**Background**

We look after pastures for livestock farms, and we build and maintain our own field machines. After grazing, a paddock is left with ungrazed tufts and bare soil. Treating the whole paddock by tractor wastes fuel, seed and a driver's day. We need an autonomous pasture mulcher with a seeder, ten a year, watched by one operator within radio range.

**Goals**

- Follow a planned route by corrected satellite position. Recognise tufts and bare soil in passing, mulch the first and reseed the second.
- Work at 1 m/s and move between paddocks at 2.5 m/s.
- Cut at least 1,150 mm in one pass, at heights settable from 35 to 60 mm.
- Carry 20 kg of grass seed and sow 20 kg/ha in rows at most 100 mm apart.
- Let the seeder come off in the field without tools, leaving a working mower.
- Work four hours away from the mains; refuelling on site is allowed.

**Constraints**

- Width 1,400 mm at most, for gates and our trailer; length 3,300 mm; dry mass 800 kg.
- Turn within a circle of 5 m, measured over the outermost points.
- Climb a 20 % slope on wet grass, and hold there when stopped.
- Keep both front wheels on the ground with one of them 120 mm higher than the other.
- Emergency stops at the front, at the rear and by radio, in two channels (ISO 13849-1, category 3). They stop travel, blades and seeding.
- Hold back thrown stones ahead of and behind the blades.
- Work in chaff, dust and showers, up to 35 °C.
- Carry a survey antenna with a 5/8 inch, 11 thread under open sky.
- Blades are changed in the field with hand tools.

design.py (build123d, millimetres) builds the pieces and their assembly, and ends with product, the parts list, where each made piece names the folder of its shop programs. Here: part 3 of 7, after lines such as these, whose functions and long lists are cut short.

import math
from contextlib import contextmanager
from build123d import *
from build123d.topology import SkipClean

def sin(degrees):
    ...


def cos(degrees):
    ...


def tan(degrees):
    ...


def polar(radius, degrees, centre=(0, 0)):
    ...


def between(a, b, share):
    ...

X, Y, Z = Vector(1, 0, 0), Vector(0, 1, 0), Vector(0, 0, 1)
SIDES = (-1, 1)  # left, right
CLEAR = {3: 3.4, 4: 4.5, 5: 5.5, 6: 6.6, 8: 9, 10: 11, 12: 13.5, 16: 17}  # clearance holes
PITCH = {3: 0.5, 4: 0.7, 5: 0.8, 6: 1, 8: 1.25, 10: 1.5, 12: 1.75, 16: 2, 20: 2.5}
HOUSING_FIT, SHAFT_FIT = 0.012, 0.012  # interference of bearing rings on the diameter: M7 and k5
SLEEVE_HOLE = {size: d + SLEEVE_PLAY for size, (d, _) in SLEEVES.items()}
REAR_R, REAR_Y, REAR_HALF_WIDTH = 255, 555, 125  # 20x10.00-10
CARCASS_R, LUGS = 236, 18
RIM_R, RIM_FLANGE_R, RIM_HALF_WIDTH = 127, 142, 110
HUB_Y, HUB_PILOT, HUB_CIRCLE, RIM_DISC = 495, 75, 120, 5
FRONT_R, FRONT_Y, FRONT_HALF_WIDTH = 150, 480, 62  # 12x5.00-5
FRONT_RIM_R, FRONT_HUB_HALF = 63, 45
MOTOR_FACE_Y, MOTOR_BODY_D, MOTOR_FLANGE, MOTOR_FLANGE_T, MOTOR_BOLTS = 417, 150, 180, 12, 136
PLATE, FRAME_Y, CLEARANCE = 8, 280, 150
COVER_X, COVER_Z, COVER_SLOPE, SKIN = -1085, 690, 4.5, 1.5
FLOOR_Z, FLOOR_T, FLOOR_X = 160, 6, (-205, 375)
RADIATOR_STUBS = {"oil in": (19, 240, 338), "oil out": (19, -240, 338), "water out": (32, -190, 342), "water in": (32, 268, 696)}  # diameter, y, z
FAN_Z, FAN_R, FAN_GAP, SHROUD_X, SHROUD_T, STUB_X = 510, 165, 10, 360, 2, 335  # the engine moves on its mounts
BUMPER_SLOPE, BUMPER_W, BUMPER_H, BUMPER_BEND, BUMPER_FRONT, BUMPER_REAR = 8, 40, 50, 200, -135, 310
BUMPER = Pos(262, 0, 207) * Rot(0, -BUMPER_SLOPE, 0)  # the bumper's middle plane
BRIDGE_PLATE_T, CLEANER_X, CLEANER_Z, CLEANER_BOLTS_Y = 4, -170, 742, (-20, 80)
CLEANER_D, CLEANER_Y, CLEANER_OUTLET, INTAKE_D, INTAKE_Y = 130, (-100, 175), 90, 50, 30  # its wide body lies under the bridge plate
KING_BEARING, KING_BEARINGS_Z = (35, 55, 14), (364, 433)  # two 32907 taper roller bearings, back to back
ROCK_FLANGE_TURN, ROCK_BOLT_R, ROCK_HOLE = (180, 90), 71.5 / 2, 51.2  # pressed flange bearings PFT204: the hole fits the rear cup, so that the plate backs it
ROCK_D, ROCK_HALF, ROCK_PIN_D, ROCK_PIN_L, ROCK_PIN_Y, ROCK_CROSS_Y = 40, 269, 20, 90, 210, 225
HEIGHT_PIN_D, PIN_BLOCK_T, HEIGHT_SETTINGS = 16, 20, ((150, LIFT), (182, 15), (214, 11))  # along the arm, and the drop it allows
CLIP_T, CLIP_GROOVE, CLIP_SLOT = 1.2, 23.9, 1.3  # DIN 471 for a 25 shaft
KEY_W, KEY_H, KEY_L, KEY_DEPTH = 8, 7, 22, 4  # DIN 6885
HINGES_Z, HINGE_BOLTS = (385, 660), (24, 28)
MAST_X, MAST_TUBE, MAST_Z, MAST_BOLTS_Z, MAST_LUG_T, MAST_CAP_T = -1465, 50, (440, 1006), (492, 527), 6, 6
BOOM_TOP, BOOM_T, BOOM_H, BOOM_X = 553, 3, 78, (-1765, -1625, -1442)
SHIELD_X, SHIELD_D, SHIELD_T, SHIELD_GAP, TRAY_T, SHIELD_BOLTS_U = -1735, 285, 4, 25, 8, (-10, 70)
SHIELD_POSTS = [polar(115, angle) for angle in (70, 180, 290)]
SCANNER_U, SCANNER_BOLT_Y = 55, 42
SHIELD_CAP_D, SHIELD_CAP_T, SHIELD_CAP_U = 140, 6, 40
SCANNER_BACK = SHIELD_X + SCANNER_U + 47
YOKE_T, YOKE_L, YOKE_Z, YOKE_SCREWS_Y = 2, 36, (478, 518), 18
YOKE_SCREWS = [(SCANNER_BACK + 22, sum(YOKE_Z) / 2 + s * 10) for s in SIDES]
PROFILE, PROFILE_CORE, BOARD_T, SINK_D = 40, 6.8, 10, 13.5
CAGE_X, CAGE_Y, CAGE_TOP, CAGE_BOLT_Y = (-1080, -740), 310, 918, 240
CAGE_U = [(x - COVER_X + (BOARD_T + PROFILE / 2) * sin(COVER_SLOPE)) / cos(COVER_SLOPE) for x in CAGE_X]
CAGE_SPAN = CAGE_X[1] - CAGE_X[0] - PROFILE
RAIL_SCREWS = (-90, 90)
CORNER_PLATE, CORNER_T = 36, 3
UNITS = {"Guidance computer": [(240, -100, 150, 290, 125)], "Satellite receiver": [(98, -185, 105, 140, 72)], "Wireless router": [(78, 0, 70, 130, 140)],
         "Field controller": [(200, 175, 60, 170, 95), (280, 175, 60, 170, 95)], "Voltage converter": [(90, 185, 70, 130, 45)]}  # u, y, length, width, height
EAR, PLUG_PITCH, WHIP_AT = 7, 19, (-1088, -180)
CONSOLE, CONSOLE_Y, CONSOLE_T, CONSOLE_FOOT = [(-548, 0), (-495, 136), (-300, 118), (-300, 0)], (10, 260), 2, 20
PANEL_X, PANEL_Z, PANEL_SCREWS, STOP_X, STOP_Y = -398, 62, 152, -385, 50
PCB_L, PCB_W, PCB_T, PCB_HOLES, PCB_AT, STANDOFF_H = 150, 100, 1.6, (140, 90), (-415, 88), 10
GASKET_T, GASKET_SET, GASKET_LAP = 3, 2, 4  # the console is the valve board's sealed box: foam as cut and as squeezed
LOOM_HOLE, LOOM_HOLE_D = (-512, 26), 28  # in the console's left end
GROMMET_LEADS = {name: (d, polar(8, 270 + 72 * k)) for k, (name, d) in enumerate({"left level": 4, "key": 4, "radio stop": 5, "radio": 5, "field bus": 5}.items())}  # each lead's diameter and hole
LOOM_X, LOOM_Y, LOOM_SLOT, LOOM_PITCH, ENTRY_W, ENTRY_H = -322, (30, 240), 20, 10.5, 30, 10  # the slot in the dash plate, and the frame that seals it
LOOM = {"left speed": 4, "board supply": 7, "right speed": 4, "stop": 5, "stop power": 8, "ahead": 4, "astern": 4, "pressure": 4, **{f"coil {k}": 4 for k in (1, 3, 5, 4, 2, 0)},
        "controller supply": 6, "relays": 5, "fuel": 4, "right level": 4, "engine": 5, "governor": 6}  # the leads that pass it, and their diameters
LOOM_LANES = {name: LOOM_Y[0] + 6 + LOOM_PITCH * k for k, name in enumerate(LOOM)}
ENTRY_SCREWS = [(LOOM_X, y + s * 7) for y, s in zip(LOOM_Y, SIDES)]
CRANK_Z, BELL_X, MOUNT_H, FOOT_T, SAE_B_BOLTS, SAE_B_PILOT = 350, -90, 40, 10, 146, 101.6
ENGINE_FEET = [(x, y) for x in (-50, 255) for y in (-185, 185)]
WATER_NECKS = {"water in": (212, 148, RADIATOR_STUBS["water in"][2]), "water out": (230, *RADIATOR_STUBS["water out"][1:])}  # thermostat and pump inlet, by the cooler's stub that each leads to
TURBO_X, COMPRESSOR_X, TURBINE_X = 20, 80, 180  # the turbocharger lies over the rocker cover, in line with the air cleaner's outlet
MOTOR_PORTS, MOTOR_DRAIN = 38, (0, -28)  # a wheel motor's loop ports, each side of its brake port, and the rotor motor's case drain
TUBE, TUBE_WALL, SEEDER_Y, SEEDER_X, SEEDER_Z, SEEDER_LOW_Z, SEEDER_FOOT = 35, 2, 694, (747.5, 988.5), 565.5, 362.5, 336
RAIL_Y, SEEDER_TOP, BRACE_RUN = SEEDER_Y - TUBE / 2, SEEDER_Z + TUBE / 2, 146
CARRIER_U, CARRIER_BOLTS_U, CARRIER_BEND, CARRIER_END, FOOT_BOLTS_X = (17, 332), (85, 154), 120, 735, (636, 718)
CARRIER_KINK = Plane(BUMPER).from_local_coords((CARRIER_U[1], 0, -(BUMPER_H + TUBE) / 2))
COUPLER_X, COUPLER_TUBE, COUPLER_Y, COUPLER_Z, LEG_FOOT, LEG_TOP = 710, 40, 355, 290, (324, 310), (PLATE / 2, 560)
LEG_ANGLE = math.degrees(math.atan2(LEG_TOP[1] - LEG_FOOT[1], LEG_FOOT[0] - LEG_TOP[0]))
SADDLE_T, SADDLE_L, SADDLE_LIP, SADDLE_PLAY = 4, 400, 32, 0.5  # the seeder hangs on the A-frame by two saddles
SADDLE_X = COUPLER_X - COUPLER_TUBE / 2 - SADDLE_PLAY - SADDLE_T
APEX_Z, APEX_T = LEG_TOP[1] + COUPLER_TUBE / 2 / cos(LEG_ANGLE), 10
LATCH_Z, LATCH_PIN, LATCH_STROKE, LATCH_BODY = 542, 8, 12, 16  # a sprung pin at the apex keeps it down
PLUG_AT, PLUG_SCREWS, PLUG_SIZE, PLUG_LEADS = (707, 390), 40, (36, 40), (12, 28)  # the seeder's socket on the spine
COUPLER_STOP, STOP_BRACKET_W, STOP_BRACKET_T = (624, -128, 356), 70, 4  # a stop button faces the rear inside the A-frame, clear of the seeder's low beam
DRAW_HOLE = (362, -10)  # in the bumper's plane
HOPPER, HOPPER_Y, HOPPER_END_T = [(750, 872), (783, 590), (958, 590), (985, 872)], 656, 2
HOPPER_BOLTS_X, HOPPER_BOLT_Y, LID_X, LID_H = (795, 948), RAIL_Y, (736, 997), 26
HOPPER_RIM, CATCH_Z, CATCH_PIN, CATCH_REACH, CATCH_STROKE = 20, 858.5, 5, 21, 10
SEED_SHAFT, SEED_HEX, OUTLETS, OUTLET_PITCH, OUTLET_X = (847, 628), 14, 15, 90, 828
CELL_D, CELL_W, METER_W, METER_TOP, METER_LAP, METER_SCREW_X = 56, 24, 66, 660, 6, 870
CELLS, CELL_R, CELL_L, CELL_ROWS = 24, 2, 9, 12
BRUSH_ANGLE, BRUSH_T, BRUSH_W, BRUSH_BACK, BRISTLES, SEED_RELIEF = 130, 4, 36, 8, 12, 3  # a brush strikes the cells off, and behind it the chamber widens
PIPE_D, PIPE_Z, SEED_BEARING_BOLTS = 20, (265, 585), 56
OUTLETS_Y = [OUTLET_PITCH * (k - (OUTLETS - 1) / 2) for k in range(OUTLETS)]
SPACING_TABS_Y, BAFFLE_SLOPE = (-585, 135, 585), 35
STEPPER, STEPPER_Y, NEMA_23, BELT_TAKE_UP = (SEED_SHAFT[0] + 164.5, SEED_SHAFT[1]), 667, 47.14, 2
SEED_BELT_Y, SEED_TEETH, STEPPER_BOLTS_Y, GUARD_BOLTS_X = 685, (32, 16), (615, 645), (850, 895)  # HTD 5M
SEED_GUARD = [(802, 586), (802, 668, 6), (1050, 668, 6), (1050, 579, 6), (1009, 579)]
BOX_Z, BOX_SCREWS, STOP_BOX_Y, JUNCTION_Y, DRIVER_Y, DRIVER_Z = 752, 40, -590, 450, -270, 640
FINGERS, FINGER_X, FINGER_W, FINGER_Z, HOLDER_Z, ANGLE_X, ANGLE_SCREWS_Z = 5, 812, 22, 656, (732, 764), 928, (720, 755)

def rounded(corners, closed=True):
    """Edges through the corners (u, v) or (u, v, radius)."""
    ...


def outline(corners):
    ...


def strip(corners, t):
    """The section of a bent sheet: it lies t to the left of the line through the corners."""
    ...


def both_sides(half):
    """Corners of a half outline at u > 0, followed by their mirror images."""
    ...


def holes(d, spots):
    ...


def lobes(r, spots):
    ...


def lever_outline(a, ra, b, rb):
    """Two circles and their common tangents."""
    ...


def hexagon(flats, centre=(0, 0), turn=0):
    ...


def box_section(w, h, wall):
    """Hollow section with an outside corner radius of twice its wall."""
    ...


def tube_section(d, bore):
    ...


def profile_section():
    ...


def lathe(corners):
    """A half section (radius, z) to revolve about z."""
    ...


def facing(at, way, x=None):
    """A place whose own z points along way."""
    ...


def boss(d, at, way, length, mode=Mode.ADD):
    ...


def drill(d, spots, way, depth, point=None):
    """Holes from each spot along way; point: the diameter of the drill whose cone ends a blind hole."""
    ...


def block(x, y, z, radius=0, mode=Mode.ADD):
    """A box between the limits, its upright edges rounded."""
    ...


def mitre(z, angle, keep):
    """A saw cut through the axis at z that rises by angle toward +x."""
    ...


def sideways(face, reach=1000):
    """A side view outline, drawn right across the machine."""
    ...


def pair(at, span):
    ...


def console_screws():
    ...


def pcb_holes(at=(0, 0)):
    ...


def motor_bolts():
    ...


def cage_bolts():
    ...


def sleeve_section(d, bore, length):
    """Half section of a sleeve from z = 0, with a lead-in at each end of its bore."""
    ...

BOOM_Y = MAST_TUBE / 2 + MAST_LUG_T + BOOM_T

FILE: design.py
def make_shield_cap():
    with BuildPart() as cap:
        with BuildSketch():
            with Locations((SHIELD_CAP_U, 0)):
                Circle(SHIELD_CAP_D / 2)
            holes(CLEAR[6], [(u, 0) for u in SHIELD_BOLTS_U])
        extrude(amount=SHIELD_CAP_T)
    return cap.part


def make_scanner_tray():
    with BuildPart() as tray:
        with BuildSketch():
            Circle(SHIELD_D / 2 - 3)
            with Locations((BOOM_X[1] - SHIELD_X + 45, 0)):
                RectangleRounded(100, 2 * BOOM_Y + 4, 4, mode=Mode.SUBTRACT)
            holes(CLEAR[6], SHIELD_POSTS)
            holes(CLEAR[5], [(SCANNER_U, s * SCANNER_BOLT_Y) for s in SIDES])
        extrude(amount=TRAY_T)
    return tray.part


def make_scanner_yoke():
    half = both_sides([(BOOM_Y + YOKE_T, YOKE_L), (BOOM_Y + YOKE_T, 0, 2 * YOKE_T + 1)])
    with BuildPart() as yoke:
        with BuildSketch(Plane.XY.offset(YOKE_Z[0])):
            add(strip([(SCANNER_BACK + u, y, *r) for y, u, *r in half], YOKE_T))
        extrude(amount=YOKE_Z[1] - YOKE_Z[0])
        drill(CLEAR[5], [(x, -BOOM_Y - YOKE_T, z) for x, z in YOKE_SCREWS], Y, 2 * (BOOM_Y + YOKE_T))
        drill(CLEAR[5], [(SCANNER_BACK, s * YOKE_SCREWS_Y, sum(YOKE_Z) / 2) for s in SIDES], X, YOKE_T)
    return yoke.part


def make_shield_post():
    with BuildPart() as post:
        extrude(tube_section(12, 7), SHIELD_GAP)
    return post.part


# ================================================================ electronics cage and console
def unit_screws():
    return [(u, y + s * (w / 2 + EAR)) for spots in UNITS.values() for u, y, _, w, _ in spots for s in SIDES]


CAGE_MIDDLE_U = sum(CAGE_U) / 2


def cage_floor_blank():
    with BuildPart() as board:
        with BuildSketch():
            with Locations((CAGE_MIDDLE_U - 2, 0)):
                RectangleRounded(CAGE_SPAN + 2 * PROFILE + 8, 2 * CAGE_Y + PROFILE, 3)
            holes(CLEAR[8], cage_bolts())
            holes(CLEAR[6], [(CAGE_MIDDLE_U + u, s * CAGE_Y) for u in RAIL_SCREWS for s in SIDES])
            holes(2.8, unit_screws())
        extrude(amount=BOARD_T)
    return board.part


def make_cage_floor():
    with BuildPart() as board:
        add(cage_floor_blank())
        with Locations(*[facing((CAGE_MIDDLE_U + u, s * CAGE_Y, 0), -Z) for u in RAIL_SCREWS for s in SIDES]):
            CounterSinkHole(CLEAR[6] / 2, SINK_D / 2, BOARD_T, 90)
    return board.part


def cage_top_blank():
    with BuildPart() as board:
        with BuildSketch():
            RectangleRounded(CAGE_SPAN + 2 * PROFILE, 2 * CAGE_Y + PROFILE, 3)
            holes(2.8, [(WHIP_AT[0] - sum(CAGE_X) / 2, WHIP_AT[1])])
        extrude(amount=BOARD_T)
    return board.part


def make_cage_top():
    with BuildPart() as board:
        add(cage_top_blank())
        with Locations(*[(u, s * CAGE_Y, BOARD_T) for u in RAIL_SCREWS for s in SIDES]):
            CounterSinkHole(CLEAR[6] / 2, SINK_D / 2, BOARD_T, 90)
    return board.part


def post_length(k):
    return CAGE_TOP - COVER_Z - (CAGE_X[k] - COVER_X) * tan(COVER_SLOPE) - BOARD_T / cos(COVER_SLOPE)


def make_cage_post(k):
    length = post_length(k)
    with BuildPart() as post:
        extrude(profile_section().moved(Pos(0, 0, -10)), length + 10, dir=Z)
        mitre(0, COVER_SLOPE, Keep.TOP)
        drill(CLEAR[8], [(0, -PROFILE, z) for z in (PROFILE / 2 / cos(COVER_SLOPE), length - PROFILE / 2)], Y, 2 * PROFILE)
    return post.part


def make_cross_rail(bolted=False):
    half = CAGE_Y - PROFILE / 2
    with BuildPart() as rail:
        extrude(profile_section(), half, both=True)
        for s in SIDES:
            drill(8, [(0, 0, s * half)], -s * Z, 22)
        if bolted:
            drill(CLEAR[8], [(PROFILE, 0, s * CAGE_BOLT_Y) for s in SIDES], -X, 2 * PROFILE)
    return rail.part


def make_top_rail():
    with BuildPart() as rail:
        extrude(profile_section(), CAGE_SPAN / 2, both=True)
    return rail.part


def make_foot_rail():
    half = CAGE_SPAN / 2 / cos(COVER_SLOPE)
    with BuildPart() as rail:
        extrude(profile_section(), half + 10, both=True)
        mitre(-half, COVER_SLOPE, Keep.TOP)
        mitre(half, COVER_SLOPE, Keep.BOTTOM)
    return rail.part


def make_corner_plate():
    with BuildPart() as plate:
        with BuildSketch():
            RectangleRounded(CORNER_PLATE, CORNER_PLATE, 3)
            holes(CLEAR[8], [(0, 0)])
        extrude(amount=CORNER_T)
    return plate.part


def console_section():
    a, b, c, d = CONSOLE
    t = CONSOLE_T
    return [(a[0] - CONSOLE_FOOT, t), (a[0], t, 2), (*b, 2 + t), (*c, 2 + t), (d[0], t, 2), (d[0] + CONSOLE_FOOT, t)]


def console_top():
    """The place of the stop button on the console."""
    a, b = CONSOLE[1:3]
    return facing((STOP_X, STOP_Y, between(a, b, (STOP_X - a[0]) / (b[0] - a[0]))[1]), Vector(a[1] - b[1], 0, b[0] - a[0]))


def make_console():
    with BuildPart() as console:
        with BuildSketch(Plane.XZ.offset(-CONSOLE_Y[1])):
            add(strip(console_section(), -CONSOLE_T))
        extrude(amount=CONSOLE_Y[1] - CONSOLE_Y[0])
        drill(CLEAR[6], [(x, y, CONSOLE_T) for x, y in console_screws()], -Z, CONSOLE_T)
        drill(22.3, [console_top().position], -Plane(console_top()).z_dir, CONSOLE_T)
    return console.part


def make_console_end(blank=False):
    front, back = CONSOLE[0][0] - 3, CONSOLE[-1][0] + 3
    with BuildPart() as end:
        with BuildSketch(Plane.XZ):
            add(outline([(front, 0), (front, CONSOLE_T), *console_section()[1:-1], (back, CONSOLE_T), (back, 0)]))
            if not blank:
                with Locations((PANEL_X, PANEL_Z + 8)):
                    RectangleRounded(124, 56, 5, mode=Mode.SUBTRACT)
                holes(CLEAR[4], pair((PANEL_X, PANEL_Z), PANEL_SCREWS))
                holes(LOOM_HOLE_D, [LOOM_HOLE])
        extrude(amount=CONSOLE_T / 2, both=True)
    return end.part

def make_console_gasket():
    front, back, width = CONSOLE[0][0], CONSOLE[-1][0], CONSOLE_Y[1] - CONSOLE_Y[0]
    with BuildPart() as gasket:
        with BuildSketch():
            with Locations(((front + back) / 2, sum(CONSOLE_Y) / 2)):
                RectangleRounded(back - front + 2 * CONSOLE_FOOT, width + 2 * (CONSOLE_T + GASKET_LAP), 3)
                RectangleRounded(back - front - 2 * GASKET_LAP, width - 2 * GASKET_LAP, 3, mode=Mode.SUBTRACT)
            holes(CLEAR[6], console_screws())
        extrude(amount=GASKET_T)
    return gasket.part


def make_valve_board():
    with BuildPart() as board:
        with BuildSketch():
            Rectangle(PCB_L, PCB_W)
            holes(3.2, pcb_holes())
        extrude(amount=PCB_T)
    return board.part


# ================================================================ seeder
CARRIER_RUN = CARRIER_U[1] - CARRIER_U[0]
FOOT_X = (CARRIER_KINK.X + 12, CARRIER_END)


def make_carrier_arm():
    start, tail = polar(-CARRIER_RUN, BUMPER_SLOPE), CARRIER_END - CARRIER_KINK.X
    with BuildPart() as arm:
        sweep(Plane.YZ.offset(tail) * box_section(TUBE, TUBE, 3), Plane.XZ * rounded([(tail, 0), (0, 0, CARRIER_BEND), start], closed=False))
        up = Vector(-sin(BUMPER_SLOPE), 0, cos(BUMPER_SLOPE))
        drill(SLEEVE_HOLE[10], [Y.cross(up) * (u - CARRIER_U[1]) + up * TUBE for u in CARRIER_BOLTS_U], -up, 2 * TUBE)
        drill(SLEEVE_HOLE[10], [(x - CARRIER_KINK.X, -TUBE, 0) for x in FOOT_BOLTS_X], Y, 2 * TUBE)
    return arm.part


def make_coupler_foot():
    with BuildPart() as foot:
        extrude(box_section(TUBE, TUBE, 3), FOOT_X[1] - FOOT_X[0])
        drill(SLEEVE_HOLE[10], [(0, -TUBE, x - FOOT_X[0]) for x in FOOT_BOLTS_X], Y, 2 * TUBE)
    return foot.part


POST_H = COUPLER_Z - COUPLER_TUBE / 2 - CARRIER_KINK.Z - TUBE / 2
LEG_L = math.dist(LEG_FOOT, LEG_TOP)


def make_coupler_post():
    with BuildPart() as post:
        extrude(box_section(TUBE, TUBE, 3), POST_H)
    return post.part


def make_coupler_tie():
    with BuildPart() as tie:
        extrude(box_section(COUPLER_TUBE, COUPLER_TUBE, 3), COUPLER_Y - PLATE / 2)
    return tie.part


def make_coupler_leg():
    with BuildPart() as leg:
        extrude(box_section(COUPLER_TUBE, COUPLER_TUBE, 3).moved(Pos(0, 0, -50)), LEG_L + 100, dir=Z)
        mitre(0, LEG_ANGLE - 90, Keep.TOP)
        mitre(LEG_L, LEG_ANGLE, Keep.BOTTOM)
    return leg.part


def plug_screws():
    return [(PLUG_AT[0], PLUG_AT[1] + s * PLUG_SCREWS / 2) for s in SIDES]


def make_coupler_spine():
    draw, back, front = Plane(BUMPER).from_local_coords((DRAW_HOLE[0], 0, DRAW_HOLE[1])), COUPLER_X + COUPLER_TUBE / 2, SADDLE_X + SADDLE_PLAY
    notch = LATCH_PIN / 2 + 0.5
    with BuildPart() as spine:
        with BuildSketch(Plane.XZ):
            add(outline([(back, 226, 10), (back, APEX_Z, 5), (front + 6, APEX_Z, 8), (front, APEX_Z - 20, 20), (front, 522, 4), (640, 515, 20), (640, 475, 20), (front, 462, 20),
                         (front, 268, 10), (602, 268, 8), (602, 228, 8)]))
            add(lever_outline((front - notch, LATCH_Z), notch, (front + LATCH_STROKE, LATCH_Z), notch), mode=Mode.SUBTRACT)
            holes(20, [(662, 495)])  # for a top link
            holes(CLEAR[10], [(draw.X, draw.Z)])
            holes(CLEAR[4], plug_screws())
        extrude(amount=PLATE / 2, both=True)
    return spine.part


def make_saddle():
    """An angle along z: its web lies on a leg at y = 0, and its lip hangs in front of it."""
    with BuildPart() as saddle:
        with BuildSketch():
            add(strip([(SADDLE_X, -SADDLE_LIP), (SADDLE_X, SADDLE_T, 2 * SADDLE_T), (COUPLER_X + COUPLER_TUBE / 2, SADDLE_T)], -SADDLE_T))
        extrude(amount=SADDLE_L / 2, both=True)
        with BuildSketch(Plane.YZ.offset(SADDLE_X)):  # the lip is mitred to pass the spine
            for s in SIDES:
                add(outline([(-SADDLE_T, s * SADDLE_L / 2), (-SADDLE_LIP, s * SADDLE_L / 2), (-SADDLE_LIP, s * (SADDLE_L / 2 - (SADDLE_LIP - SADDLE_T) * tan(LEG_ANGLE)))]))
        extrude(amount=SADDLE_T, mode=Mode.SUBTRACT)
    return saddle.part


def make_apex_plate():
    foot = LATCH_Z - 14
    with BuildPart() as plate:
        with BuildSketch(Plane.YZ.offset(SADDLE_X)):
            add(outline(both_sides([(0, APEX_Z - 8, 15), ((APEX_Z - 8 - foot) / tan(LEG_ANGLE), foot, 5)])))
            holes(12, [(0, LATCH_Z)])
        extrude(amount=-APEX_T)
    return plate.part


def make_stop_bracket():
    x, y, z = COUPLER_STOP
    front, foot = x - STOP_BRACKET_T, COUPLER_Z + COUPLER_TUBE / 2
    with BuildPart() as bracket:
        with BuildSketch(Plane.XZ.offset(-y - 18)):  # its middle lies under the button's head
            add(strip([(COUPLER_X + 14, foot), (front, foot, 2 * STOP_BRACKET_T), (front, z + 32)], -STOP_BRACKET_T))
        extrude(amount=STOP_BRACKET_W / 2, both=True)
        drill(CLEAR[4], [(front, y, z + s * BOX_SCREWS / 2) for s in SIDES], X, STOP_BRACKET_T)
    return bracket.part


def make_seeder_beam(front):
    with BuildPart() as beam:
        extrude(box_section(TUBE, TUBE, TUBE_WALL), SEEDER_Y, both=True)
        if not front:
            drill(SLEEVE_HOLE[6], [(0, TUBE, y) for y in STEPPER_BOLTS_Y], -Y, 2 * TUBE)
    return beam.part


def make_seeder_low_beam():
    with BuildPart() as beam:
        extrude(box_section(TUBE, TUBE, TUBE_WALL), SEEDER_Y - TUBE, both=True)
        drill(SLEEVE_HOLE[6], [(0, TUBE, y) for y in SPACING_TABS_Y], -Y, 2 * TUBE)
    return beam.part


RAIL_X = (SEEDER_X[0] + TUBE / 2, SEEDER_X[1] - TUBE / 2)


def make_seeder_rail():
    with BuildPart() as rail:
        extrude(box_section(TUBE, TUBE, TUBE_WALL), RAIL_X[1] - RAIL_X[0])
        drill(SLEEVE_HOLE[6], [(TUBE, 0, x - RAIL_X[0]) for x in HOPPER_BOLTS_X], -X, 2 * TUBE)
        drill(3.4, [(0, -TUBE / 2, x - RAIL_X[0]) for x in GUARD_BOLTS_X], Y, TUBE_WALL)
    return rail.part


def make_seeder_upright():
    with BuildPart() as upright:
        extrude(box_section(TUBE, TUBE, TUBE_WALL), SEEDER_Z - TUBE / 2 - SEEDER_FOOT)
    return upright.part


BRACE_L = BRACE_RUN / cos(45)


def make_seeder_brace():
    with BuildPart() as brace:
        extrude(box_section(TUBE, TUBE, TUBE_WALL).moved(Pos(0, 0, -30)), BRACE_L + 60, dir=Z)
        mitre(0, -45, Keep.TOP)
        mitre(BRACE_L, 45, Keep.BOTTOM)
    return brace.part


def make_spacing_bar():
    with BuildPart() as bar:
        with BuildSketch():
            with Locations((OUTLET_X, 0)):
                RectangleRounded(40, 2 * OUTLETS_Y[-1] + 44, 6)
            for y in SPACING_TABS_Y:
                add(lever_outline((SEEDER_X[0], y), 14, (OUTLET_X, y), 14))
            holes(PIPE_D + 0.5, [(OUTLET_X, y) for y in OUTLETS_Y])
            holes(CLEAR[6], [(SEEDER_X[0], y) for y in SPACING_TABS_Y])
        extrude(amount=-3)
    return bar.part


def make_hopper_trough():
    with BuildPart() as trough:
        with BuildSketch(Plane.XZ):
            add(strip([(HOPPER[0][0] + HOPPER_RIM, HOPPER[0][1]), (*HOPPER[0], 2 * SKIN + 1), (*HOPPER[1], 2 * SKIN + 1), (HOPPER[2][0] - SKIN, HOPPER[2][1])], SKIN))
        extrude(amount=HOPPER_Y, both=True)
        drill(PIPE_D + 6.5, [(OUTLET_X, y, HOPPER[1][1]) for y in OUTLETS_Y], Z, SKIN)
        drill(CLEAR[4], [(METER_SCREW_X, y, HOPPER[1][1]) for y in OUTLETS_Y], Z, SKIN)
        wall = Plane(on_hopper(-1, DRIVER_Y, DRIVER_Z))
        drill(CLEAR[4], [wall.origin + Y * (s * BOX_SCREWS / 2) for s in SIDES], -wall.z_dir, SKIN)
        catch_hole(-1)
    return trough.part


def on_hopper(way, y, z):
    """A place on the outside of the hopper's front (-1) or rear (1) wall: own x runs down the wall."""
    a, b = HOPPER[2:] if way > 0 else HOPPER[1::-1]
    down = Vector(a[0] - b[0], 0, a[1] - b[1]).normalized()
    return facing((between(a, b, (z - a[1]) / (b[1] - a[1]))[0], y, z), way * down.cross(Y), down)


def catch_hole(way):
    wall = Plane(on_hopper(way, 0, CATCH_Z))
    drill(CATCH_PIN + 1.5, [wall.origin + wall.z_dir], -wall.z_dir, 2 * SKIN)


def make_hopper_back():
    with BuildPart() as back:
        with BuildSketch(Plane.XZ):
            add(strip([(HOPPER[2][0] + 0.01, HOPPER[2][1]), (*HOPPER[3], 2 * SKIN + 1), (HOPPER[3][0] - HOPPER_RIM, HOPPER[3][1])], SKIN))
        extrude(amount=HOPPER_Y, both=True)
        wall = Plane(on_hopper(1, 0, BOX_Z))
        drill(CLEAR[4], [wall.origin + wall.z_dir + Y * (y + s * BOX_SCREWS / 2) for y in (STOP_BOX_Y, JUNCTION_Y) for s in SIDES], -wall.z_dir, 2 * SKIN)
        catch_hole(1)
    return back.part


def make_hopper_end(side):
    y, t = HOPPER_Y, HOPPER_END_T
    with BuildPart() as end:
        with BuildSketch(Plane.YZ.offset(HOPPER[0][0] - 10)):
            add(strip([(side * y, HOPPER[0][1]), (side * y, SEEDER_TOP, 2 * t), (side * (SEEDER_Y - 1), SEEDER_TOP)], side * t))
        extrude(amount=HOPPER[3][0] - HOPPER[0][0] + 20)
        with BuildSketch(Plane.XZ):
            add(outline([HOPPER[0], HOPPER[1], (HOPPER[1][0], SEEDER_TOP), (HOPPER[2][0], SEEDER_TOP), HOPPER[2], HOPPER[3]]))
            holes(19, [SEED_SHAFT])
            holes(CLEAR[6], pair(SEED_SHAFT, SEED_BEARING_BOLTS))
            if side < 0:
                holes(CLEAR[5], [(ANGLE_X + 12, z) for z in ANGLE_SCREWS_Z])
        extrude(amount=SEEDER_Y, both=True, mode=Mode.INTERSECT)
        drill(CLEAR[6], [(x, side * HOPPER_BOLT_Y, SEEDER_TOP) for x in HOPPER_BOLTS_X], Z, t)
    return end.part


def baffle_ends(way):
    """Lower and upper edge of the front (-1) or rear (1) baffle."""
    low = (SEED_SHAFT[0] + way * (METER_W / 2 + 1.2), METER_TOP - 1)
    foot, top = (HOPPER[1], HOPPER[0]) if way < 0 else (HOPPER[2], HOPPER[3])
    lean = abs(top[0] - foot[0]) / (top[1] - foot[1])
    run = (abs(foot[0] - low[0]) + (low[1] - foot[1]) * lean - SKIN - 0.03) / (1 - tan(BAFFLE_SLOPE) * lean)
    return low, (low[0] + way * run, low[1] + run * tan(BAFFLE_SLOPE))


def make_baffle(way):
    with BuildPart() as baffle:
        with BuildSketch(Plane.XZ):
            add(strip(baffle_ends(way), way * SKIN))
        extrude(amount=HOPPER_Y, both=True)
    return baffle.part


LID_Y = HOPPER_Y + 9


def make_lid():
    with BuildPart() as lid:
        with BuildSketch(Plane.XZ):
            add(strip([(LID_X[0], SKIN - LID_H), (LID_X[0], SKIN, 4), (LID_X[1], SKIN, 4), (LID_X[1], SKIN - LID_H)], -SKIN))
        extrude(amount=LID_Y, both=True)
        drill(CLEAR[10], [(LID_X[0], 0, CATCH_Z - HOPPER[0][1])], X, LID_X[1] - LID_X[0])  # for the catches
    return lid.part


def make_lid_end():
    with BuildPart() as end:
        with BuildSketch(Plane.XZ):
            add(outline([(LID_X[0], SKIN - LID_H), (LID_X[0], SKIN, 4), (LID_X[1], SKIN, 4), (LID_X[1], SKIN - LID_H)]))
        extrude(amount=SKIN / 2, both=True)
    return end.part


def make_finger():
    with BuildPart() as finger:
        with BuildSketch(Plane.XZ):
            add(outline([(0, HOLDER_Z[1] - 6), (0, FINGER_Z + 10, 4), (FINGER_W / 2 - 0.75, FINGER_Z, 4), (FINGER_W - 1.5, FINGER_Z + 10, 4), (FINGER_W - 1.5, HOLDER_Z[1] - 6)]))
        extrude(amount=SKIN)
    return finger.part


def make_finger_holder():
    with BuildPart() as holder:
        with BuildSketch(Plane.XZ):
            with Locations((FINGERS * FINGER_W / 2, sum(HOLDER_Z) / 2)):
                Rectangle(FINGERS * FINGER_W + 4, HOLDER_Z[1] - HOLDER_Z[0])
            with Locations(*[(FINGER_W * k, HOLDER_Z[1]) for k in range(1, FINGERS)]):
                Rectangle(4, 8, mode=Mode.SUBTRACT)
        extrude(amount=SKIN)
    return holder.part


def make_hopper_angle():
    with BuildPart() as angle:
        with BuildSketch(Plane.XY.offset(SEEDER_TOP + 14)):
            add(strip([(ANGLE_X + 22, 0), (ANGLE_X, 0, 2 * SKIN), (ANGLE_X, -14)], SKIN))
        extrude(amount=175)
        drill(CLEAR[5], [(ANGLE_X + 12, 0, z) for z in ANGLE_SCREWS_Z], -Y, SKIN)
    return angle.part


def make_seed_shaft():
    with BuildPart() as shaft:
        extrude(Face(hexagon(SEED_HEX)).moved(Pos(0, 0, -HOPPER_Y - 19)), HOPPER_Y + 19 + SEED_BELT_Y + 7, dir=Z)
    return shaft.part


def make_cell_wheel():
    with BuildPart() as wheel:
        Cylinder(CELL_D / 2, CELL_W)
        for s in SIDES:
            with BuildSketch(Plane.XY.offset(s * CELL_ROWS / 2)):
                with PolarLocations(CELL_D / 2, CELLS, s * 90 / CELLS):
                    Circle(CELL_R)
            extrude(amount=CELL_L / 2, both=True, mode=Mode.SUBTRACT)
        extrude(Face(hexagon(SEED_HEX + 0.3)), CELL_W, both=True, mode=Mode.SUBTRACT)
    return wheel.part


BRUSH = facing((0, 0, 0), (cos(BRUSH_ANGLE), 0, sin(BRUSH_ANGLE)), Y) * Pos(0, 0, CELL_D / 2)  # the bristles' tips, seen from the shaft


def make_meter(end=0):
    floor, top, wing = HOPPER[1][1] + SKIN - SEED_SHAFT[1], METER_TOP - SEED_SHAFT[1], OUTLET_PITCH / 2 - 0.15
    half, outlet, r, face = CELL_W / 2 + 0.4, OUTLET_X - SEED_SHAFT[0], CELL_D / 2 + 0.4, METER_W / 2
    lip = top + 0.1 + METER_LAP * tan(BAFFLE_SLOPE)
    wall = [(face, floor), (face, top + 0.1), (face + METER_LAP, lip), (face + METER_LAP, lip + 2.2)]

    def on_brush(z):
        return z / tan(BRUSH_ANGLE) + BRUSH_T / 2 / sin(BRUSH_ANGLE), z

    with BuildPart() as meter:
        with BuildSketch(Plane.XZ):  # front and rear wall, each with a lip that laps its baffle
            add(outline([*wall, (r, top), on_brush(top), on_brush(wall[-1][1]), *((-x, z) for x, z in wall[::-1])]))
        extrude(amount=wing, both=True)
        with BuildSketch(Plane.YZ):
            add(outline(both_sides([(half + 4, floor), (half + 4, 12), (wing, top - 3), (wing, 2 * top)])))
        extrude(amount=METER_W, both=True, mode=Mode.INTERSECT)
        funnel = Solid.extrude(Plane.YZ.offset(-face) * outline(both_sides([(half, 16), (wing, top)])), X * METER_W)
        add(funnel & sideways(outline([(r, 0), (r, top), on_brush(top), on_brush(0)])), mode=Mode.SUBTRACT)
        with BuildSketch(Plane.XZ):  # the wheel's chamber, open to the seed above
            Circle(CELL_D / 2 + SEED_RELIEF)
            add(outline([(0, 0), (-METER_W, METER_W), (-METER_W, -METER_W)]), mode=Mode.INTERSECT)
            add(lever_outline((0, 0), r, (0, 60), r))
        extrude(amount=half, both=True, mode=Mode.SUBTRACT)
        with BuildSketch(Plane(BRUSH).offset(BRISTLES - 0.1)):  # the seat of the brush's back
            with Locations((0, -1)):
                Rectangle(BRUSH_W + 0.4, BRUSH_T + 2)
        extrude(amount=2 * BRUSH_BACK, mode=Mode.SUBTRACT)
        drill(19, [(0, -wing, 0)], Y, 2 * wing)
        boss(PIPE_D + 6, (outlet, 0, floor), -Z, 22)
        drill(PIPE_D + 0.3, [(outlet, 0, floor - 22)], Z, PIPE_Z[1] - SEED_SHAFT[1] - floor + 22)
        drill(PIPE_D - 3, [(outlet, 0, floor - 10)], Z, 35)
        drill(3.3, [(METER_SCREW_X - SEED_SHAFT[0], 0, floor)], Z, 13)
        if end:  # the outermost ones stop at the hopper's end wall
            split(bisect_by=Plane((0, end * (HOPPER_Y - OUTLETS_Y[-1] - 0.3), 0), z_dir=end * Y), keep=Keep.BOTTOM)
    return meter.part


def make_downpipe():
    with BuildPart() as pipe:
        extrude(tube_section(PIPE_D, PIPE_D - 3), PIPE_Z[1] - PIPE_Z[0])
    return pipe.part


def stepper_holes(at=(0, 0)):
    return [(at[0] + i * NEMA_23 / 2, at[1] + j * NEMA_23 / 2) for i in SIDES for j in SIDES]


def make_stepper_bracket():
    left = HOPPER[2][0] + 3  # it also shuts the belt's guard against fingers
    with BuildPart() as bracket:
        with BuildSketch(Plane.YZ.offset(left)):
            add(strip([(STEPPER_Y + 3, STEPPER[1] + 34), (STEPPER_Y + 3, SEEDER_TOP, 6), (STEPPER_BOLTS_Y[0] - 12, SEEDER_TOP)], -3))
        extrude(amount=STEPPER[0] + 34 - left)
        with BuildSketch(Plane.XZ.offset(-STEPPER_Y)):  # slots to tension the belt
            for d, at in ((38.4, STEPPER), *((CLEAR[4], p) for p in stepper_holes(STEPPER))):
                add(lever_outline(polar(-BELT_TAKE_UP, 0, at), d / 2, polar(BELT_TAKE_UP, 0, at), d / 2))
        extrude(amount=-3, mode=Mode.SUBTRACT)
        drill(CLEAR[6], [(SEEDER_X[1], y, SEEDER_TOP) for y in STEPPER_BOLTS_Y], Z, 3)
    return bracket.part


def make_seed_guard():
    front, notch, low = SEED_GUARD[0][0], RAIL_X[1] - 4, SEEDER_Z - 14
    with BuildPart() as guard:
        with BuildSketch(Plane.XZ.offset(-SEEDER_Y)):
            add(outline([(front, low), *SEED_GUARD[1:], (SEED_GUARD[-1][0], SEEDER_TOP + 4, 2), (notch, SEEDER_TOP + 4, 3), (notch, low)]))
            holes(CLEAR[4], [(x, SEEDER_Z) for x in GUARD_BOLTS_X])
        extrude(amount=-SKIN)
    return guard.part


def make_seed_guard_wrap():
    with BuildPart() as wrap:
        with BuildSketch(Plane.XZ.offset(-SEEDER_Y)):
            add(strip(SEED_GUARD, -SKIN))
        extrude(amount=SEEDER_Y - HOPPER_Y - 5)
    return wrap.part


# ================================================================ standard parts
FLATS = {4: 7, 5: 8, 6: 10, 8: 13, 10: 16, 12: 18, 16: 24, 20: 30}
HEAD_H = {5: 3.5, 6: 4, 8: 5.3, 10: 6.4, 12: 7.5, 16: 10}
NUT_H = {4: 3.8, 5: 4.4, 6: 5.2, 8: 6.8, 10: 8.4, 12: 10.8, 16: 14.8, 20: 18}
BUTTON = {3: (5.7, 1.65, 2), 4: (7.6, 2.2, 2.5), 5: (9.5, 2.75, 3), 6: (10.5, 3.3, 4), 8: (14, 4.4, 5)}  # head, its height, key
SHOULDER = {8: (13, 5.5, 4, 3.3, 4.58, 2.6, 6, 11), 20: (30, 14, 10, 8.8, 13.23, 4.8, 16, 22), 25: (36, 16, 12, 10, 16.57, 5.6, 20, 27)}  # ISO 7379


def shank(d, length):
    return [(d / 2, 0), (d / 2, 0.6 - length), (d / 2 - 0.6, -length), (0, -length)]


def make_bolt(d, length):
    with BuildPart() as bolt:
        extrude(Face(hexagon(FLATS[d])), HEAD_H[d], dir=Z)
        revolve(lathe([(0, 0), *shank(d, length)]), Axis.Z)
    return bolt.part


def make_screw(d, length):
    head, h, key = BUTTON[d]
    with BuildPart() as screw:
        revolve(lathe([(0, h), (0.2 * head, h), (0.42 * head, 0.55 * h), (head / 2, 0.15 * h), (head / 2, 0), *shank(d, length)]), Axis.Z)
        extrude(Face(hexagon(key)).moved(Pos(0, 0, h)), 0.6 * h, dir=-Z, mode=Mode.SUBTRACT)
    return screw.part


def make_cap_screw(d, length):
    with BuildPart() as screw:
        revolve(lathe([(0, d), (0.875 * d, d), (0.875 * d, 0), *shank(d, length)]), Axis.Z)
        extrude(Face(hexagon(0.75 * d)).moved(Pos(0, 0, d)), d / 2, dir=-Z, mode=Mode.SUBTRACT)
    return screw.part


def make_sunk_screw(d, length):
    head = 2.24 * d
    with BuildPart() as screw:
        revolve(lathe([(0, 0), (head / 2, 0), (d / 2, (d - head) / 2), *shank(d, length)[1:]]), Axis.Z)
        extrude(Face(hexagon(4)), 2.2, dir=-Z, mode=Mode.SUBTRACT)
    return screw.part


def make_tapping_screw(d, length):
    with BuildPart() as screw:
        revolve(lathe([(0, 3.1), (2, 3.1), (4, 1.6), (4, 0), (d / 2, 0), (d / 2, 0.8 * d - length), (0.4, -length), (0, -length)]), Axis.Z)
    return screw.part


def make_nut(d):
    h = NUT_H[d]
    with BuildPart() as nut:
        extrude(Face(hexagon(FLATS[d])), h, dir=Z)
        revolve(lathe([(0, h), (0.47 * FLATS[d], h), (0.4 * FLATS[d], h + 0.3 * d), (0, h + 0.3 * d)]), Axis.Z)
        drill(d, [(0, 0, 0)], Z, 2 * h)
    return nut.part


def make_shoulder_screw(d, length):
    """Its shoulder's end lies on z = 0."""
    head, h, key, socket, neck, neck_length, size, run = SHOULDER[d]
    r, top, c, tip = d / 2, length + h, 0.04 * head, 0.6 * PITCH[size]
    with BuildPart() as screw:
        revolve(lathe([(0, top), (head / 2 - c, top), (head / 2, top - c), (head / 2, length), (0.94 * r, length), (0.94 * r, length - 2), (r, length - 2), (r, 0.06 * r), (0.94 * r, 0),
                       (neck / 2, 0), (neck / 2, -neck_length), (size / 2, -neck_length), (size / 2, tip - run), (size / 2 - tip, -run), (0, -run)]), Axis.Z)
        extrude(Face(hexagon(key)).moved(Pos(0, 0, top)), socket, dir=-Z, mode=Mode.SUBTRACT)
    return screw.part


def make_set_screw(d, length):
    with BuildPart() as screw:
        revolve(lathe([(0, 0), *shank(d, length)]), Axis.Z)
        extrude(Face(hexagon(d / 2)), d / 2, dir=-Z, mode=Mode.SUBTRACT)
    return screw.part


def make_rod(d, length):
    with BuildPart() as rod:
        revolve(lathe([(0, 0), *shank(d, length)]), Axis.Z)
    return rod.part


def make_grease_nipple():
    with BuildPart() as nipple:
        extrude(Face(hexagon(7, turn=30)), 3, dir=Z)
        revolve(lathe([(0, 10.5), (1.6, 10.5), (3.25, 7.9), (3.25, 6.8), (2.45, 5.8), (2.45, 4.4), (3, 3), *shank(6, 5.5)]), Axis.Z)
        drill(2.5, [(0, 0, 3)], -Z, 9)
    return nipple.part


def make_lock_pin():
    """One wire: a pin along x, and a square loop that springs shut under its tip."""
    with BuildPart() as pin:
        loop = rounded([(27, 0), (-23.5, 0, 5), (-23.5, -36, 5), (23.5, -36, 5), (23.5, -3.1)], closed=False)
        sweep(Plane.YZ.offset(27) * Face(Wire.make_circle(1.5)), Plane.XZ * loop)
    return pin.part


def make_ring(d, bore, width):
    """A washer, a plain bush or a spring pin, standing on z = 0."""
    with BuildPart() as ring:
        extrude(tube_section(d, bore), width)
    return ring.part


def make_flanged_bush(bore, d, flange):
    with BuildPart() as bush:
        revolve(lathe([(bore / 2 + 0.02, 1.5), (flange / 2, 1.5), (flange / 2, 0), (d / 2, 0), (d / 2, -19), (d / 2 - 0.4, -20), (bore / 2 + 0.02, -20)]), Axis.Z)
    return bush.part


def race(bore, d):
    return round(bore + 0.32 * (d - bore), 1)


def make_inner_ring(bore, d, width):
    return make_ring(race(bore, d), bore, width)


def make_bearing_cone(bore, d, width):
    with BuildPart() as cone:
        revolve(sleeve_section(race(bore, d), bore, width), Axis.Z)
    return cone.part


def make_outer_ring(bore, d, width):
    r, seal = race(bore, d) / 2 + 0.05, d / 2 - 0.12 * (d - bore)
    with BuildPart() as ring:
        revolve(lathe([(r, 0.3), (seal, 0.3), (seal, 0), (d / 2, 0), (d / 2, width), (seal, width), (seal, width - 0.3), (r, width - 0.3)]), Axis.Z)
    return ring.part


def make_rock_flange():
    """Two pressed halves, back to back, round the insert's 47 outer ring."""
    bolts = [polar(ROCK_BOLT_R, 120 * k) for k in range(3)]
    with BuildPart() as flange:
        extrude(outline([(*polar(ROCK_BOLT_R + 22, 120 * k), 11) for k in range(3)]), 4)
        revolve(lathe(mirrored([(0, 7), (22, 7), (22, 8), (24, 8), (25.5, 2)])).moved(Pos(0, 0, 2)), Axis.Z)
        drill(28.1, [(0, 0, -6)], Z, 16)
        drill(CLEAR[8], [(*p, 0) for p in bolts], Z, 4)
    return flange.part


def make_seed_flange():
    with BuildPart() as flange:
        with BuildSketch():
            for s in SIDES:
                add(lever_outline((0, 0), 24, (s * SEED_BEARING_BOLTS / 2, 0), 8))
            holes(CLEAR[6], pair((0, 0), SEED_BEARING_BOLTS))
        extrude(amount=5)
        boss(40, (0, 0, 0), Z, 11)
        drill(28.1, [(0, 0, 0)], Z, 11)
    return flange.part


INSERT_SCREW, ROCK_INSERT_SCREW, ROCK_INSERT_SUNK = 13.8, 20, 5


def make_rock_insert():
    with BuildPart() as insert:
        extrude(tube_section(28, ROCK_PIN_D), 25)
        drill(4, [(0, 0, ROCK_INSERT_SCREW)], Y, 14)
    return insert.part


def make_grommet(hole, sheet):
    r, t = hole / 2, sheet / 2
    with BuildPart() as grommet:
        revolve(lathe(mirrored([(0, t + 3), (r + 3, t + 3, 2), (r + 3, t), (r, t)])), Axis.Z)
        for d, at in GROMMET_LEADS.values():
            drill(d, [(*at, -t - 3)], Z, sheet + 6)
    return grommet.part


def make_cable_entry():
    with BuildPart() as entry:
        block((LOOM_X - ENTRY_W / 2, LOOM_X + ENTRY_W / 2), (LOOM_Y[0] - 13, LOOM_Y[1] + 13), (0, ENTRY_H), 4)
        for name, d in LOOM.items():
            drill(d, [(LOOM_X, LOOM_LANES[name], 0)], Z, ENTRY_H)
        drill(CLEAR[4], [(*p, 0) for p in ENTRY_SCREWS], Z, ENTRY_H)
    return entry.part


def make_circlip():
    r = CLIP_GROOVE / 2
    with BuildPart() as clip:
        with BuildSketch():
            lobes(r + 2.4, [(0, 0.6)])
            with Locations((0, -r)):
                Rectangle(12.2, 8.8)
            Circle(r + 4.4, mode=Mode.INTERSECT)
            Circle(r, mode=Mode.SUBTRACT)
            with Locations((0, -r)):
                Rectangle(4.2, r, mode=Mode.SUBTRACT)
            holes(2, pair((0, -r - 1.8), 8.2))
        extrude(amount=CLIP_T)
    return clip.part


def make_weld_nut():
    with BuildPart() as nut:
        extrude(Face(hexagon(17), [Wire.make_circle(5)]), 8, dir=Z)
    return nut.part


def make_catch_body():
    r, floor = CATCH_PIN / 2 + 0.05, -9
    with BuildPart() as body:
        extrude(Face(hexagon(12)), 5, dir=Z)
        boss(10, (0, 0, 0), -Z, 10)
        drill(2 * r, [(0, 0, 5)], -Z, 15)
        drill(7.1, [(0, 0, floor)], Z, CATCH_STROKE + 2)
    return body.part


def make_catch_pin():
    r = CATCH_PIN / 2
    with BuildPart() as pin:
        revolve(lathe([(0, -CATCH_REACH), (r - 1, -CATCH_REACH), (r, 1 - CATCH_REACH), (r, -9), (3.5, -9), (3.5, -7), (r, -7), (r, 5.5), (5.5, 5.5), (5.5, 10), (9, 12), (9, 17, 3), (0, 17)]), Axis.Z)
    return pin.part


def make_latch_body():
    with BuildPart() as body:
        extrude(Face(hexagon(16)), LATCH_BODY, dir=Z)
        boss(12, (0, 0, 0), -Z, APEX_T)
        drill(LATCH_PIN + 0.1, [(0, 0, -APEX_T)], Z, APEX_T + LATCH_BODY)
        drill(11.1, [(0, 0, 1)], Z, LATCH_STROKE + 2)
    return body.part


def make_latch_pin():
    r, tip, hub = LATCH_PIN / 2, -APEX_T - LATCH_STROKE, LATCH_BODY + 0.5
    with BuildPart() as pin:
        revolve(lathe([(0, tip), (r - 1, tip), (r, tip + 1), (r, 1), (5.5, 1), (5.5, 3), (r, 3), (r, hub), (8, hub), (8, hub + 8), (0, hub + 8)]), Axis.Z)
        with BuildSketch(Plane.XZ):  # the lever
            add(strip([(0, hub + 2), (26, hub + 2, 10), (42, hub - 8)], 5))
        extrude(amount=5, both=True)
    return pin.part


def make_seed_insert():
    with BuildPart() as insert:
        extrude(Face(Wire.make_circle(14), [hexagon(SEED_HEX + 0.05)]), 17, dir=Z)
        drill(4, [(0, 0, INSERT_SCREW)], Y, 14)
    return insert.part


def make_seed_brush():
    with BuildPart() as brush:
        block((-CELL_W / 2 - 0.3, CELL_W / 2 + 0.3), (-BRUSH_T / 2, BRUSH_T / 2), (0, BRISTLES))
        block((-BRUSH_W / 2, BRUSH_W / 2), (-BRUSH_T / 2, BRUSH_T / 2), (BRISTLES, BRISTLES + BRUSH_BACK))
    return brush.part


def make_key():
    with BuildPart() as key:
        with BuildSketch():
            SlotOverall(KEY_L, KEY_W)
        extrude(amount=KEY_H)
    return key.part


def make_height_pin():
    r = HEIGHT_PIN_D / 2
    with BuildPart() as pin:
        revolve(lathe([(0, 4), (11, 4), (11, 0), (r, 0), (r, -48), (r - 2, -50), (0, -50)]), Axis.Z)
        with Locations((r - 2.2, 0, -PIN_BLOCK_T - 2.6)):
            Sphere(3)  # the detent ball
        with Locations(Location((0, 0, 21), (90, 0, 0))):
            Torus(17, 2)
    return pin.part


def make_tube_plug():
    inside = TUBE / 2 - TUBE_WALL + 0.02  # its ribs grip the bore
    with BuildPart() as plug:
        block((-TUBE / 2, TUBE / 2), (-TUBE / 2, TUBE / 2), (0, 3), 4)
        block((-inside, inside), (-inside, inside), (-12, 0), 2)
        block((2 - inside, inside - 2), (2 - inside, inside - 2), (-12, 0), 1, Mode.SUBTRACT)
    return plug.part


def make_cable_tie():
    half, lead = MAST_TUBE / 2, 3  # round the mast and the camera's lead
    with BuildPart() as tie:
        with BuildSketch():
            add(loop := outline(both_sides([(half, -half, 6), (half, half + 0.8, 6), (0, half + 2 * lead, lead)])))
            offset(amount=1.2)
            with Locations((half + 3, 0)):
                Rectangle(6, 8)
            add(loop, mode=Mode.SUBTRACT)
        extrude(amount=2.4, both=True)
    return tie.part


def make_kingpin_cap():
    r = KING_BEARING[1] / 2
    with BuildPart() as cap:
        revolve(lathe([(0, 2.5), (30, 2.5), (32, 0), (r + 0.3, 0), (r + 0.3, -7), (r - 0.5, -8), (r - 4, -8), (r - 4, 0), (0, 0)]), Axis.Z)
    return cap.part


def make_shaft_seal(shaft, bore, w):
    r, lip = bore / 2 + 0.1, shaft / 2 - 0.2
    with BuildPart() as seal:
        revolve(lathe([(lip + 1.5, 0), (r, 0), (r, w - 1), (r - 0.5, w), (r - 2, w), (r - 2, 2), (lip + 3, 2), (lip + 2, w - 1), (lip + 0.7, w - 1), (lip, w - 2)]), Axis.Z)
    return seal.part


def make_reflector():
    with BuildPart() as reflector:
        revolve(lathe([(0, 7), (13, 6), (17, 4), (17, 0), *shank(5, 8)]), Axis.Z)
    return reflector.part


def make_hinge():
    with BuildPart() as hinge:
        block((-20, 20), (-22, 22), (0, 3), 4)
        boss(9, (0, -22, 4.6), Y, 44)
        drill(CLEAR[5], [(i * HINGE_BOLTS[0] / 2, j * HINGE_BOLTS[1] / 2, 0) for i in SIDES for j in SIDES], Z, 3)
    return hinge.part


def make_slot_nut():
    with BuildPart() as nut:
        extrude(Plane.YZ * outline(both_sides([(9, 0), (9, -2.8), (6, -5.6)])), 9, both=True)
        drill(6, [(0, 0, 0)], -Z, 6)
    return nut.part


def make_gusset():
    with BuildPart() as gusset:
        extrude(Plane.XZ * outline([(0, 0), (38, 0), (38, 5), (5, 38), (0, 38)]), 18, both=True)
        block((5, 40), (-14, 14), (5, 40), mode=Mode.SUBTRACT)
        drill(CLEAR[6], [(24, 0, 0)], Z, 5)
        drill(CLEAR[6], [(0, 0, 24)], X, 5)
    return gusset.part


def make_standoff():
    with BuildPart() as standoff:
        extrude(Face(hexagon(5.5)), STANDOFF_H, dir=Z)
        boss(3, (0, 0, 0), -Z, 6)
        drill(3, [(0, 0, STANDOFF_H)], -Z, 7)
    return standoff.part


# ================================================================ wheels
def mirrored(half):
    """A half section (radius, z) and its mirror image in z."""
    return [*half, *[(c[0], -c[1], *c[2:]) for c in half[::-1]]]


def make_rear_tyre():
    w, bead = REAR_HALF_WIDTH, RIM_HALF_WIDTH - 6
    outside = [(RIM_R, bead), (RIM_FLANGE_R + 1, bead), (RIM_FLANGE_R + 4, bead + 7, 5), (182, w + 3, 60), (CARCASS_R - 3, w - 10, 34), (CARCASS_R, 30)]
    inside = [(RIM_R, bead - 14), (182, w - 10, 40), (CARCASS_R - 13, w - 22, 28)]
    tread = [(CARCASS_R - 7, w - 34), (CARCASS_R - 20, w - 17), (196, w - 7), (196, w + 1), (REAR_R - 7, w - 4, 6), (REAR_R, 55)]
    with BuildPart() as lug:  # a bar that curves from the shoulder across the middle
        with BuildSketch(Plane.YZ.offset(150)):
            add(strip([(0, w + 5), (8, 62, 110), (88, -14)], 19))
        extrude(amount=REAR_R)
        revolve(lathe(mirrored(tread)), Axis.Z, mode=Mode.INTERSECT)
    bars = [bar.rotate(Axis.Z, 360 / LUGS * (k + n / 2), transform=True) for n, bar in enumerate((lug.part, lug.part.mirror(Plane.XY))) for k in range(LUGS)]
    with BuildPart() as tyre, SkipClean():
        revolve(lathe([*mirrored(outside), *mirrored(inside)[::-1]]), Axis.Z)
        add(Compound(bars), clean=False)
    return tyre.part


def wheel_bolts():
    return [polar(HUB_CIRCLE / 2, 72 * k - 36) for k in range(5)]

def make_rear_rim():
    w, r, disc = RIM_HALF_WIDTH, RIM_R, HUB_Y - REAR_Y
    half = [(RIM_FLANGE_R, w), (RIM_FLANGE_R, w - 6), (r, w - 6), (r, w - 30), (r - 11, w - 38)]
    lining = [(RIM_FLANGE_R - 4, w), (RIM_FLANGE_R - 6, w - 3.5), (r - 2.5, w - 3.5), (r - 2.5, w - 28.5), (r - 13.5, w - 36.5)]
    web = [(r - 13.5, disc + 22), (r - 24, disc + RIM_DISC, 12), (HUB_PILOT / 2 + 0.1, disc + RIM_DISC), (HUB_PILOT / 2 + 0.1, disc), (r - 13.5, disc)]
    with BuildPart() as rim:
        revolve(lathe([*mirrored(half)[::-1], *lining, *web, *mirrored(lining)[5:]]), Axis.Z)
        drill(CLEAR[12], [(*p, disc) for p in wheel_bolts()], Z, RIM_DISC)
        boss(8, (0, 12 - r, 28), Vector(0, 1, 1), 32)  # valve
    return rim.part


def make_front_tyre():
    w, r = FRONT_HALF_WIDTH, FRONT_R
    ribs = [p for z, top in ((38, r - 3), (13, r)) for p in ((top - 0.6, z + 2.5), (top - 5, z + 1.5), (top - 5, z - 1.5), (top, z - 2.5))]
    outside = [(FRONT_RIM_R, w - 16), (FRONT_RIM_R + 10, w - 16), (FRONT_RIM_R + 14, w - 7, 6), (108, w + 3, 60), (r - 8, w - 7, 13), *ribs]
    inside = [(FRONT_RIM_R, w - 26), (108, w - 7, 30), (r - 14, w - 15, 14)]
    with BuildPart() as tyre:
        revolve(lathe([*mirrored(outside), *mirrored(inside)[::-1]]), Axis.Z)
    return tyre.part


def make_front_rim():
    w, r, hub, seat = FRONT_HALF_WIDTH - 16, FRONT_RIM_R, FRONT_HUB_HALF, (47 - HOUSING_FIT) / 2
    half = [(20, hub - 14), (seat, hub - 14), (seat, hub), (28, hub), (28, 14), (r - 16, 2), (r - 9, w - 22), (r - 2, w - 16), (r - 2, w + 2), (r + 9, w + 4), (r + 9, w), (r, w), (r, w - 17), (r - 7, w - 23), (r - 13, 1)]
    with BuildPart() as rim:
        revolve(lathe(mirrored(half)), Axis.Z)
        boss(6, (38, -38, 22), Vector(-1, 1, 1.5), 24)  # valve
    return rim.part


def make_wheel_motor():
    back = FRAME_Y - 30 - MOTOR_FACE_Y
    with BuildPart() as motor:
        block((-MOTOR_FLANGE / 2 + 6, MOTOR_FLANGE / 2 - 6), (-MOTOR_FLANGE / 2 + 6, MOTOR_FLANGE / 2 - 6), (0, 14), 16)
        revolve(lathe([(0, back), (60, back), (66, back + 6), (66, back + 55), (MOTOR_BODY_D / 2, back + 60), (MOTOR_BODY_D / 2, 14), (58, 20), (52, 60), (0, 60)]), Axis.Z)
        drill(50.1, [(0, 0, 60)], -Z, 110)
        drill(CLEAR[12], [(*p, 0) for p in motor_bolts()], Z, 14)
        block((-30, 30), (-MOTOR_PORTS - 18, MOTOR_PORTS + 18), (back - 34, back), 4)  # port block: two G 1/2, the brake line and, on top, the case drain
    return motor.part


def make_wheel_hub():
    face = HUB_Y - MOTOR_FACE_Y
    with BuildPart() as hub:
        revolve(lathe([(0, -49), (25, -49), (25, face - 17), (76, face - 17), (76, face), (HUB_PILOT / 2, face), (HUB_PILOT / 2, face + 14), (27, face + 16),
                       (27, face + 10), (16, face + 10), (16, face + 26), (0, face + 26)]), Axis.Z)
        drill(12, [(*p, face) for p in wheel_bolts()], -Z, 17)
    return hub.part


def make_engine():
    foot, front = FLOOR_Z + FLOOR_T + MOUNT_H, BELL_X + 80
    with BuildPart() as engine:
        block((front, 300), (-115, 115), (270, 560), 15)  # crankcase
        block((front + 15, 280), (-95, 95), (178, 270), 25)  # sump
        block((front + 5, 290), (-85, 85), (560, 640), 12)  # head
        block((front + 15, 275), (-58, 58), (640, 692), 25)  # rocker cover
        boss(290, (BELL_X, 0, CRANK_Z), X, 80)  # flywheel housing
        block((300, 325), (-100, 100), (290, 540), 10)  # timing case
        boss(120, (325, 0, CRANK_Z), X, 20)
        boss(90, (325, 0, FAN_Z), X, 20)
        boss(115, (190, -160, 520), X, 130)  # alternator
        boss(85, (front, -148, 400), X, 170)  # starter
        boss(80, (160, 115, 390), Y, 85)  # oil filter
        block((90, 250), (115, 165), (470, 560), 8)  # injection pump
        block((20, 260), (85, 130), (575, 625), 18)  # inlet manifold
        boss(INTAKE_D, (TURBO_X, INTAKE_Y, CLEANER_Z), X, TURBINE_X - 22 - TURBO_X)  # turbocharger: inlet and bearing housing
        boss(96, (COMPRESSOR_X - 24, INTAKE_Y, CLEANER_Z), X, 48)  # compressor
        boss(20, (COMPRESSOR_X + 50, INTAKE_Y, 690), Z, 40)  # oil drain
        boss(36, (COMPRESSOR_X, INTAKE_Y, CLEANER_Z + 20), Y, 77)  # charge pipe
        boss(40, (COMPRESSOR_X, 107, 620), Z, CLEANER_Z + 45 - 620)
        x, y, z = WATER_NECKS["water in"]
        boss(50, (x, y - 46, 620), Z, z + 24 - 620)  # thermostat housing
        boss(RADIATOR_STUBS["water in"][0], (x, y, z), -Y, 46)
        x, y, z = WATER_NECKS["water out"]
        boss(40, (x - 50, y - 20, z), Y, 100)  # water pump's inlet elbow
        boss(RADIATOR_STUBS["water out"][0], (x, y, z), -X, 50)
        for x, y in ENGINE_FEET:
            block((x - 24, x + 24), sorted((y * 0.5, y * 1.13)), (foot, foot + FOOT_T), 6)
            block((x - 24, x + 24), sorted((y * 0.5, y * 0.72)), (foot, 290))
        block((190, 245), (165, 200), (495, 550), 6)  # governor actuator
        boss(12, (front + 5, -65, 620), -X, 10)  # glow plug terminal
        boss(100, (345, 0, FAN_Z), X, 34)  # fan
        for k in range(7):
            with BuildSketch(Plane(Pos(SHROUD_X + SHROUD_T, 0, FAN_Z) * Rot(360 / 7 * k, 0, 0) * Rot(0, 60, 0))):
                with Locations((0, FAN_R - 65)):
                    RectangleRounded(56, 130, 18)
            extrude(amount=1.5, both=True)
        drill(CLEAR[10], [(x, y, foot) for x, y in ENGINE_FEET], Z, FOOT_T)
        drill(SAE_B_PILOT, [(BELL_X, 0, CRANK_Z)], X, 12)
        drill(12, [(BELL_X, s * SAE_B_BOLTS / 2, CRANK_Z) for s in SIDES], X, 28)
    return engine.part
